We supply analysis laboratories that clear liquid samples by hand before they go into vials. We want our own single-use syringe filter in the 30 mm class, sterile and ready to use.

1. Volume is 2,000,000 a year. Unit cost, filter media included and packing excluded, is to be 0.35 USD at most.
2. It holds back particles of 0.15 µm and larger. Dissolved protein must pass through.
3. Samples are water, buffers and ethanol solutions. Some carry coarse dirt, and one filter should still clear 100 mL. We want at least 4 cm² of working filter area.
4. A hard thumb push gives 5 bar. It must not burst at 15 bar. Use is at 5 to 45 °C.
5. The inlet takes a locking syringe to ISO 80369-7: female cone with a mouth of 4.270 to 4.315 mm, 6% taper, at least 7.5 mm deep; hub at most 6.73 mm; right-hand thread, two starts, 5 mm lead, 7.8 mm over the crests. It bears a 35 N pull.
6. The outlet fits slip hubs to the same standard: male cone, tip 3.925 to 3.990 mm, 6% taper, at least 7.5 mm long. It must also hang at least 8 mm into a vial mouth of 6 mm.
7. Samples are scarce. After an air purge, at most 150 µL may stay in the passages downstream of the filter medium, not counting what the medium soaks up.
8. Users tell our pore sizes apart by colour at arm's length. Nothing coloured may touch the sample.
9. While priming, the user must see air leaving the inlet side.
10. It is sterilised by gamma rays in its blister. The pocket on our packing line is 38 mm across and 27 mm deep.

## Design

**How big a disc, and what it does to the plates**

Area and pressure pull against each other. A working area of 4 cm² needs a field at least 22.6 mm across. I take 24.0 mm, which gives 4.5 cm². Outside it I need room to seal the membrane and join the housing, so the pressurised room ends at 27.4 mm. At 5 bar the halves are pushed apart by π × 13.7² × 0.5 = 295 N, and at 15 bar by 884 N.

A 28 mm field would give 6.2 cm² and clog later. With the same edge round it, the filter would be 38.2 mm across and miss the 38 mm pocket, and the parting force would rise by about 30%. I stay at 24 mm.

For the housing I compare polycarbonate with polypropylene. Polycarbonate is stronger and would allow thinner plates, but it costs more per kilogram and can crack under stress in alcohol, and a wedged Luer hub is always under stress. Polypropylene stands up to ethanol, and the price aim settles it: a medical grade, stabilised for gamma rays. I reckon with a yield of 19 MPa at 50 °C, which covers 45 °C.

A round plate held firmly at its edge collapses at about 12.5 × (yield × t²/4) / a². With t = 2.0 mm that is 12.7 bar, too little. With 2.4 mm it is 18 bar. The outlet plate is therefore 2.4 mm thick at its edge and grows to 3.5 mm round the port, where the hole weakens it. The inlet plate is 2.85 mm over its grooves and 2.7 mm at its edge. At 5 bar the edge stress is 0.75 × 0.5 × (13.7/2.4)² = 12 MPa in the outlet plate and 10 MPa in the inlet plate. All this assumes that the edge really is held, so the rim has to be stiff.

**Filter media**

The standard pore sizes on either side of 0.15 µm are 0.10 and 0.22 µm. The coarser would let 0.15 µm particles through, so I buy a 0.10 µm disc. Nylon is a common membrane but binds protein; hydrophilic PVDF binds little. The disc is 27.0 mm across and 0.15 mm thick. For the coarse dirt I lay a polypropylene microfibre prefilter on it, 25.0 mm across and 0.4 mm thick. Both are bought flat and punched, which is the cheapest form.

The membrane can't carry pressure over a wide gap, so it lies on ribs. The outlet plate has ten circular grooves at 1.0 mm pitch, 0.6 mm wide and 0.3 mm deep, joined by eight radial channels of the same width. Over the port a bridge about 0.5 mm wide at its top splits the hole, and the widest gap beside it is about 0.8 mm. The inlet plate has the same ten grooves. Its channels can be wider, 0.9 mm, because pressure pushes the discs away from them.

The grooves also set the liquid left behind. They hold about 70 µL, the channels 7 µL, and the bore, which widens from 1.8 mm to 2.1 mm at the tip, 40 µL. That makes about 117 µL.

**Three seals at one edge**

Liquid must not creep round the membrane. I could clamp its edge alone. The inlet half has a nose that presses the edge from 0.15 to 0.10 mm, but I estimate that 5 bar lifts that nose by about 0.03 mm, which uses up most of the squeeze. A gasket would follow the movement, at the price of another piece to buy and place. Instead I heat-seal the edge to a flat land on the outlet half: the polypropylene melts into the pores, and pressure then lays the membrane onto its seal. The nose stands outside the prefilter, so the thick soft disc can't hold it off.

The halves are joined by an ultrasonic shear weld. The spigot is 0.3 mm a side larger than its seat and melts its way down 1.2 mm until the flange lands on the rim. That stop sets the clamp and the height. Eight pilot ribs with 0.05 mm of play centre the spigot before it touches. The melt, about 35 mm³, runs into a trap of about 43 mm³ between nose and seat, upstream of the membrane.

The weld has 2π × 13.7 × 1.2 = 103 mm². Alone at 15 bar it would carry 8.6 MPa in shear, against some 11 MPa for sound hot polypropylene. That is too close for a weld, so something else should share the load.

**A colour that stays dry**

Pigment in the housing would touch the sample. A printed mark is small and can rub off. A snapped-on ring shows the colour but adds little strength. I mould a red polypropylene ring round the welded edge, with one lip over the front face and one over the sloping back edge. Being the same polymer, it fuses to both halves, stiffens the rim and shares the parting force. At the hollow of its side the wall is 0.94 mm, or 97 mm² all round, where the whole load would give 884/97 = 9 MPa. The root of its front lip, 2π × 16 × 0.8 = 80 mm², would see 11 MPa in shear, about its limit when hot, so the ring helps the weld but can't replace it. Its front opening is 25.9 mm at the face, so the 24 mm field stays visible round the hub, through the unpigmented inlet plate.

**Two Luer ends**

The female cone has a 4.29 mm mouth and runs 10.15 mm down to the ribs. The hub is 6.4 mm at the mouth and 6.6 mm at its root. Each thread flight spans half a turn and is cut flat where the mould's slides meet. The male cone has a 3.96 mm tip and is 8.0 mm long. Above it is a 5.6 mm boss, small enough for the vial mouth, which also centres the housing in the ring's mould.

**Making and assembling**

Two million a year pays for injection moulds with many cavities. With sixteen, each half needs 125,000 shots. The outlet half pulls straight, with the whole male cone in one half of the tool, so no parting line crosses the sealing face. The inlet half needs two slides for its thread, while a plain pin forms the female cone. Gates go on the edges that the ring hides. The ring's mould shuts on flat lands on both faces of the housing, and its hollow side needs two slides.

The outlet half goes into a nest, ribs up. The membrane is laid in and heat-sealed. The prefilter goes into the inlet half's pocket and is held by vacuum through the port. The inlet half is set on its pilot ribs and welded. The ring is injected round the housing. Then come an air leak test, packing and irradiation.

**Check against the brief**

1. Cost: not costed; quotes for discs, moulding and assembly must be added up against the 0.35 USD before release. Polypropylene, flat bought discs and the absence of a gasket serve it; the slides and the third moulding work against it.
2. Retention and protein: the pores are 0.10 µm; both to be tested.
3. Area: met, 4.5 cm². Clearing 100 mL of dirty sample: to be tested.
4. Pressure: by calculation the plates hold 15 bar at 45 °C only if the edge is held. Free to turn, the outlet plate, reckoned at 2.4 mm throughout, would collapse at 6 × (19 × 2.4²/4) / 13.7² = 0.87 MPa, about 9 bar. That weld and ring hold the edge isn't shown, since my sums for them leave out its bending; this must be worked out before release, and the rim or weld enlarged if it falls short. Burst to be tested at 5 and 45 °C on irradiated filters. After such an overload the housing may stay domed.
5. Inlet: sizes met as drawn; the mouth has only 0.02 mm to spare and the outlet's tip 0.03 mm, so both are to be measured on the first mouldings. The two flights stand at full height over about 6 mm each, with a root 1.05 mm wide, so a 35 N pull puts 35/(2 × 6 × 1.05) = 3 MPa of shear on them, against some 11 MPa when hot: met; sealing and locking torque to be tested.
6. Outlet: sizes met, 8.0 mm long, of which 7.5 mm is clear of the tip's chamfer and the root's fillet. It enters a 6 mm mouth by nearly 10 mm: met.
7. Liquid left: met, about 117 µL.
8. Colour: met; the ring lies outside the weld and stays dry.
9. Visible air: the field is uncovered; how clearly air shows through frosted polypropylene is to be tested.
10. Pocket: met, 34.2 mm across and 24.3 mm high. Gamma ageing to be tested.

I accept some weak spots. The thick plates bring the mass to 5.2 g, which costs plastic and cooling time. The fine pores make for a hard push, by estimate 40 to 55 N on a 10 mL plunger. There is no vent, so the user must prime with the outlet up, and flow is forward only, since back pressure would lift the membrane off its ribs. The blister must say both, and whether your users can work that way is still to be asked.

design.py (build123d, millimetres) builds the pieces and their assembly, and ends with product, the parts list, where each made piece names the folder of its shop programs. Its other words: bodies: what moves as one, the first standing still; joins: how the copies of a body hold; order: each copy with the way it comes from, and how far; yearly: how many are made in a year; spec: the ratings, loads, sizes and flows of such a product.

FILE: design.py
from math import atan2, cos, degrees, radians, sin, tan

from build123d import *


# Every piece is built about the filter's axis, z; the membrane lies on z = 0.
DRAFT_ANGLE = 1
DRAFT = tan(radians(DRAFT_ANGLE))
BLEND = 0.3
TAPER = 0.06  # Luer, on the diameter

# Inlet: female Luer lock, ISO 80369-7
MOUTH_D, MOUTH_LEAD = 4.29, 0.5  # the lead-in is a radius
HUB_D, HUB_ROOT_D, HUB_H, HUB_EDGE = 6.4, 6.6, 7.0, 0.2
THREAD_D, THREAD_LEAD, STARTS = 7.8, 5.0, 2
CREST_W, FLANK_ANGLE = 0.4, 25

# Outlet: male Luer slip, ISO 80369-7
TIP_D, CONE_L, TIP_EDGE = 3.96, 8.0, 0.2
BOSS_D, BOSS_H = 5.6, 2.0  # it centres the housing in the ring's mould
BORE_D, BORE_TIP_D = 1.8, 2.1
BRIDGE_L, BRIDGE_W, BRIDGE_H = 2.5, 0.6, 1.0

# Discs. The membrane's edge is heat-sealed flat on the outlet half; the inlet half's nose clamps it there, outside the prefilter.
MEMBRANE_D, SEAT_D = 27.0, 27.4  # 30 mm is the filter's nominal size
PREFILTER_D, POCKET_D = 25.0, 25.2
MEMBRANE_T, MEMBRANE_EDGE_T = 0.15, 0.1
PREFILTER_T, PREFILTER_EDGE_T = 0.4, 0.25
NOSE_D, NOSE_EDGE, SEAT_BLEND, RAMP = 26.3, 0.1, 0.2, 0.1

# Shear weld. It ends when the flange lands on the rim; its melt stays in the trap between nose and seat.
SHEAR, WELD_DEPTH = 0.3, 1.2  # the spigot is so much a side over the seat
SHOULDER_Z, RIM_LEAD = 1.1, 0.3
PILOTS, PILOT_W, PILOT_H, PILOT_PLAY = 8, 0.6, 0.8, 0.05  # ribs across the trap centre the spigot before it melts
RIM_H = SHOULDER_Z + WELD_DEPTH + RIM_LEAD

# Housing halves; their plates bear three times the working pressure
HOUSING_D, TOP, BOTTOM = 32.0, 3.8, -2.4
BACK_D, BACK_STEP, HEEL_Z = 28.6, 0.5, -0.4  # the outlet's back is full thickness to beyond the seat, then slopes to its edge
CROWN_D, CROWN_H = 26.0, 1.1  # it thickens toward the port
GROOVES, GROOVE_PITCH, GROOVE_OUTER_R, GROOVE_W = 10, 1.0, 11.7, 0.6
GROOVE_DEPTH, GROOVE_DRAFT = 0.3, 15
CHANNELS, INLET_CHANNEL_W = 8, 0.9
INLET_SUMP_D = 3.8
OUTLET_CHANNEL_W, OUTLET_SUMP_D = 0.6, 2.2  # narrow, since the membrane spans them
HEADROOM = 0.1  # between prefilter and inlet ribs
RIBS_Z = MEMBRANE_T + PREFILTER_T + HEADROOM
FIELD_R = GROOVE_OUTER_R + GROOVE_W / 2 + RAMP

# Ring
RING_D, OPENING_D, OPENING_FLOOR_D = 34.2, 26.1, 25.9
LIP, LIP_EDGE, BEVEL, SIDE_H, WAIST = 0.8, 0.15, 0.9, 4.2, 0.2
RING_BACK_D = 30.0  # where the back bevel ends
RING_TOP = TOP + LIP
SIDE_TOP = RING_TOP - BEVEL
SIDE_BOTTOM, MIDDLE = SIDE_TOP - SIDE_H, SIDE_TOP - SIDE_H / 2

MOUTH_Z, BOSS_Z = TOP + HUB_H, BOTTOM - CROWN_H
TIP_Z = BOSS_Z - BOSS_H - CONE_L

TILT = atan2(BOTTOM - TIP_Z, (RING_BACK_D - TIP_D) / 2 + TIP_EDGE)
SPIN = -50
POSE = Pos(0, 0, RING_BACK_D / 2 * sin(TILT) - BOTTOM * cos(TILT)) * Rot(0, -degrees(TILT), 0) * Rot(0, 0, SPIN)


def edge(z):
    """(r, z) on the housing's drafted edge, which runs over both halves."""
    return HOUSING_D / 2 - (TOP - z) * DRAFT, z


def seat(z, over=0):
    """(r, z) on the drafted wall that centres the membrane and the inlet half."""
    return SEAT_D / 2 + over + z * DRAFT, z


def heel():
    """Corners (r, z) of the outlet's sloping back edge, which the ring's back lip covers."""
    return [edge(HEEL_Z), (BACK_D / 2, BOTTOM + BACK_STEP), (BACK_D / 2 - BACK_STEP * DRAFT, BOTTOM)]


def corners(sketch, *places):
    return [sketch.vertices().sort_by_distance(place)[0] for place in places]


def groove_section(width):
    Trapezoid(width, GROOVE_DEPTH, 90 - GROOVE_DRAFT, rotation=180, align=(Align.CENTER, Align.MIN))


def flow_field(channel_w, sump_d):
    """Circular grooves, radial channels and the sump where they meet, from z = 0 down."""
    with BuildPart() as field:
        with BuildSketch(Plane.XZ):
            with Locations(*[(GROOVE_OUTER_R - i * GROOVE_PITCH, 0) for i in range(GROOVES)]):
                groove_section(GROOVE_W)
            groove_section(sump_d)
            split(bisect_by=Plane.YZ)
        revolve(axis=Axis.Z)
        with BuildSketch(*[Plane.YZ.rotated((0, 0, i * 360 / CHANNELS)) for i in range(CHANNELS // 2)]):
            groove_section(channel_w)
        extrude(amount=GROOVE_OUTER_R, both=True)
    return field.part


def flight():
    """Half a turn of the right-hand lock thread, run out into the hub at both ends."""
    start = MOUTH_Z - THREAD_LEAD / 2
    root_r = HUB_D / 2 - BLEND  # within the hub's wall
    root_w = CREST_W + (THREAD_D - 2 * root_r) * tan(radians(FLANK_ANGLE))
    with BuildPart() as thread:
        with BuildLine() as path:
            Helix(THREAD_LEAD, THREAD_LEAD / 2, root_r, center=(0, 0, start))
        with BuildSketch(Plane.XZ):
            Polygon((root_r, start - root_w / 2), (THREAD_D / 2, start - CREST_W / 2),
                    (THREAD_D / 2, start + CREST_W / 2), (root_r, start + root_w / 2), align=None)
        sweep(path=path.line, is_frenet=True)
        with BuildSketch():  # flats where the mould's slides meet
            Trapezoid(HUB_D, THREAD_D, 90 - 2 * DRAFT_ANGLE, align=(Align.CENTER, Align.MIN))
        extrude(amount=MOUTH_Z, mode=Mode.INTERSECT)
    return thread.part


def make_inlet_half():
    pocket_z = MEMBRANE_T + PREFILTER_EDGE_T
    nose = [(POCKET_D / 2 + RAMP, MEMBRANE_EDGE_T), (NOSE_D / 2, MEMBRANE_EDGE_T)]
    trap = (NOSE_D / 2 + SHOULDER_Z * DRAFT, SHOULDER_Z)
    mouth = (MOUTH_D / 2, MOUTH_Z)
    with BuildPart() as half:
        with BuildSketch(Plane.XZ) as profile:
            Polygon(((MOUTH_D - (MOUTH_Z - RIBS_Z) * TAPER) / 2, RIBS_Z), (FIELD_R, RIBS_Z),
                    (FIELD_R + RAMP, pocket_z), (POCKET_D / 2, pocket_z), *nose, trap,  # prefilter's pocket, nose and flash trap
                    seat(SHOULDER_Z, SHEAR), seat(RIM_H, SHEAR), edge(RIM_H), edge(TOP),  # spigot as moulded, and flange
                    (HUB_ROOT_D / 2, TOP), (HUB_D / 2, MOUTH_Z), mouth, align=None)  # hub and female Luer cone
            fillet(corners(profile, (HUB_ROOT_D / 2, TOP), edge(TOP), trap), BLEND)
            fillet(corners(profile, *nose), NOSE_EDGE)
            fillet(corners(profile, (HUB_D / 2, MOUTH_Z)), HUB_EDGE)
            fillet(corners(profile, mouth), MOUTH_LEAD)
        revolve(axis=Axis.Z)
        with PolarLocations(0, STARTS):
            add(flight())
        with BuildSketch(Plane.XY.offset(SHOULDER_Z)):  # pilot ribs
            with PolarLocations(seat(SHOULDER_Z, -PILOT_PLAY)[0], PILOTS):
                Rectangle((SEAT_D - NOSE_D) / 2, PILOT_W, align=(Align.MAX, Align.CENTER))
        extrude(amount=-PILOT_H, taper=DRAFT_ANGLE)
        with Locations(Pos(0, 0, RIBS_Z) * Rot(180, 0, 0)):
            add(flow_field(INLET_CHANNEL_W, INLET_SUMP_D), mode=Mode.SUBTRACT)
    return half.part


def make_outlet_half():
    cone_root = ((TIP_D + CONE_L * TAPER) / 2, TIP_Z + CONE_L)
    with BuildPart() as half:
        with BuildSketch(Plane.XZ) as profile:
            Polygon((0, 0), seat(0), seat(RIM_H), edge(RIM_H), *heel(),  # flat sealing land, and rim
                    (CROWN_D / 2, BOTTOM), (BOSS_D / 2, BOSS_Z), (BOSS_D / 2 - BOSS_H * DRAFT, BOSS_Z - BOSS_H),
                    cone_root, (TIP_D / 2, TIP_Z), (0, TIP_Z), align=None)  # male Luer cone
            chamfer(corners(profile, seat(RIM_H)), RIM_LEAD)
            chamfer(corners(profile, (TIP_D / 2, TIP_Z)), TIP_EDGE)
            fillet(corners(profile, seat(0)), SEAT_BLEND)
            fillet(corners(profile, (BOSS_D / 2, BOSS_Z), cone_root, *heel()[:2]), BLEND)
        revolve(axis=Axis.Z)
        add(flow_field(OUTLET_CHANNEL_W, OUTLET_SUMP_D), mode=Mode.SUBTRACT)
        Cone(BORE_TIP_D / 2, BORE_D / 2, -TIP_Z, align=(Align.CENTER, Align.CENTER, Align.MAX), mode=Mode.SUBTRACT)
        with BuildSketch(Plane.XY.offset(-BRIDGE_H)):  # the bridge carries the membrane over the port
            Rectangle(BRIDGE_L, BRIDGE_W, rotation=180 / CHANNELS)
        extrude(amount=BRIDGE_H, taper=2 * DRAFT_ANGLE)
    return half.part


def make_ring():
    r = RING_D / 2
    opening = (OPENING_D / 2, RING_TOP)
    with BuildPart() as ring:
        with BuildSketch(Plane.XZ) as profile:
            with BuildLine():
                outline = Polyline((r, SIDE_TOP), (r - BEVEL, RING_TOP), opening, (OPENING_FLOOR_D / 2, TOP), edge(TOP),
                                   *heel(), (RING_BACK_D / 2, BOTTOM), (r, SIDE_BOTTOM))  # back lip and bevel
                ThreePointArc(outline @ 1, (r - WAIST, MIDDLE), outline @ 0)  # hollow side
            make_face()
            fillet(corners(profile, edge(TOP), *heel()[:2]), BLEND)
            fillet(corners(profile, opening), LIP_EDGE)
        revolve(axis=Axis.Z)
    return ring.part


def pressed_disc(d, z, thickness, free_r, edge_t):
    """A flat bought disc as it lies in the housing, pressed thinner outside free_r."""
    with BuildPart() as disc:
        with BuildSketch(Plane.XZ):
            Polygon((0, z), (d / 2, z), (d / 2, z + edge_t), (free_r + RAMP, z + edge_t),
                    (free_r, z + thickness), (0, z + thickness), align=None)
        revolve(axis=Axis.Z)
    return disc.part


def make_membrane():
    return pressed_disc(MEMBRANE_D, 0, MEMBRANE_T, POCKET_D / 2, MEMBRANE_EDGE_T)


def make_prefilter():
    return pressed_disc(PREFILTER_D, MEMBRANE_T, PREFILTER_T, FIELD_R, PREFILTER_EDGE_T)


def placed(x, y, z):
    return [round(v, 2) for v in (POSE * Pos(x, y, z)).position]


if __name__ == "__main__":
    assembly = Compound(children=[
        POSE * make_outlet_half(),  # Outlet half-1
        POSE * make_membrane(),  # Membrane-1
        POSE * make_prefilter(),  # Prefilter-1
        POSE * make_inlet_half(),  # Inlet half-1
        POSE * make_ring(),  # Ring-1
    ])

BAR, CELSIUS = 6, [4, 50]
AXIS = [-sin(TILT), 0, cos(TILT)]
BY_RING = {"grip": "Ring-1", "at": placed(0, RING_D / 2 - WAIST, MIDDLE)}

product = {
    "name": "Syringe filter, 30 mm, PVDF",
    "yearly": 2000000,
    "pieces": {
        "Inlet half": {"folder": "inlet_half", "material": "PP medical", "finish": "frosted clear plastic"},
        "Outlet half": {"folder": "outlet_half", "material": "PP medical", "finish": "frosted clear plastic"},
        "Ring": {"folder": "ring", "material": "PP medical", "finish": "#c0043c plastic"},
        # Both discs are porous and come flat, punched to size; they are drawn solid and as pressed
        "Membrane": {"bought": f"hydrophilic PVDF filter membrane disc {MEMBRANE_D:g} mm, 0.10 um pores", "material": "PVDF", "finish": "white plastic", "grams": 0.05},
        "Prefilter": {"bought": f"PP microfibre prefilter disc {PREFILTER_D:g} mm", "material": "PP", "finish": "white plastic", "grams": 0.04},
    },
    "bodies": {"filter": []},
    "joins": [["Membrane-1", "Outlet half-1", "weld"],  # heat seal: a hot ring die melts the PP land into the pores of the membrane's edge
              ["Inlet half-1", "Outlet half-1", "weld"],  # ultrasonic shear joint; the overlap is what melts, and its flash in the trap is left off
              ["Ring-1", "Inlet half-1", "overmould"],
              ["Ring-1", "Outlet half-1", "overmould"]],
    "order": [{"put": ["Outlet half-1"]},
              {"put": ["Membrane-1"], "from": AXIS, "travel": 10},
              {"group": "inlet", "steps": [{"put": ["Inlet half-1"]},  # vacuum through the port keeps the prefilter in its pocket
                                           {"put": ["Prefilter-1"], "from": [-v for v in AXIS], "travel": 10}]},
              {"put": ["@inlet"], "from": AXIS, "travel": 10},
              {"put": ["Ring-1"], "from": AXIS, "travel": 15}],  # it has no way in: it is injected round the welded housing
    "spec": {
        "mates": [["Inlet half-1", "luer female lock"], ["Outlet half-1", "luer male"]],
        "wetted": ["Inlet half-1", "Prefilter-1", "Membrane-1", "Outlet half-1"],
        "meets": ["water", "ethanol"], "range_c": CELSIUS, "bar": BAR, "grams": 5.2,
        "use": "held", "celsius": CELSIUS, "drop_mm": 1000,
        "loads": [{"in": "Inlet half-1", "bar": BAR},
                  {"in": "Outlet half-1", "bar": BAR},  # the membrane lays it on the ribs
                  {"on": "Inlet half-1", "newtons": 35, "way": AXIS, "at": placed(HUB_D / 2, 0, MOUTH_Z - 1)}],
        "flows": [{"of": "water", "bar": BAR, "in": placed(0, 0, MOUTH_Z - 1), "out": placed(0, 0, TIP_Z + 1)}],
        "acts": [
            {"act": "lift", "mate": "bench", "from": 0, "to": 50, **BY_RING,
             "curve": [[0, 0.051], [50, 0.051]], "source": "worked"},
            {"act": "luer lock on", "mate": "syringe", "from": 0, "to": 180, **BY_RING, "by": ["taper", "thread friction"],
             "curve": [[0, 2], [150, 5], [165, 45], [180, 100]], "source": "worked"},
            {"act": "luer slip on", "mate": "needle hub", "from": 0, "to": 6, **BY_RING, "by": ["taper"],
             "curve": [[0, 0], [5.5, 0.5], [6, 25]], "source": "worked"},
            {"act": "syringe plunger, priming", "mate": "10 ml syringe", "from": 0, "to": 3, "by": ["plunger friction"],
             "curve": [[0, 0], [0.3, 6], [1, 4], [3, 5]], "source": "worked"},
            {"act": "syringe plunger, filtering", "mate": "10 ml syringe", "from": 0, "to": 60, "by": ["back pressure"],
             "curve": [[0, 5], [3, 40], [60, 55]], "source": "worked"},
            {"act": "syringe plunger, air purge", "mate": "10 ml syringe", "from": 0, "to": 7, "by": ["back pressure"],
             "curve": [[0, 4], [4, 12], [6, 21], [7, 28]], "source": "worked"},
            {"act": "luer slip off", "mate": "needle hub", "from": 6, "to": 0, **BY_RING, "by": ["taper"],
             "curve": [[6, 25], [5.5, 0.5], [0, 0]], "source": "worked"},
            {"act": "luer lock off", "mate": "syringe", "from": 180, "to": 0, **BY_RING, "by": ["taper", "thread friction"],
             "curve": [[180, 60], [165, 25], [150, 4], [0, 2]], "source": "worked"},
        ],
    },
}
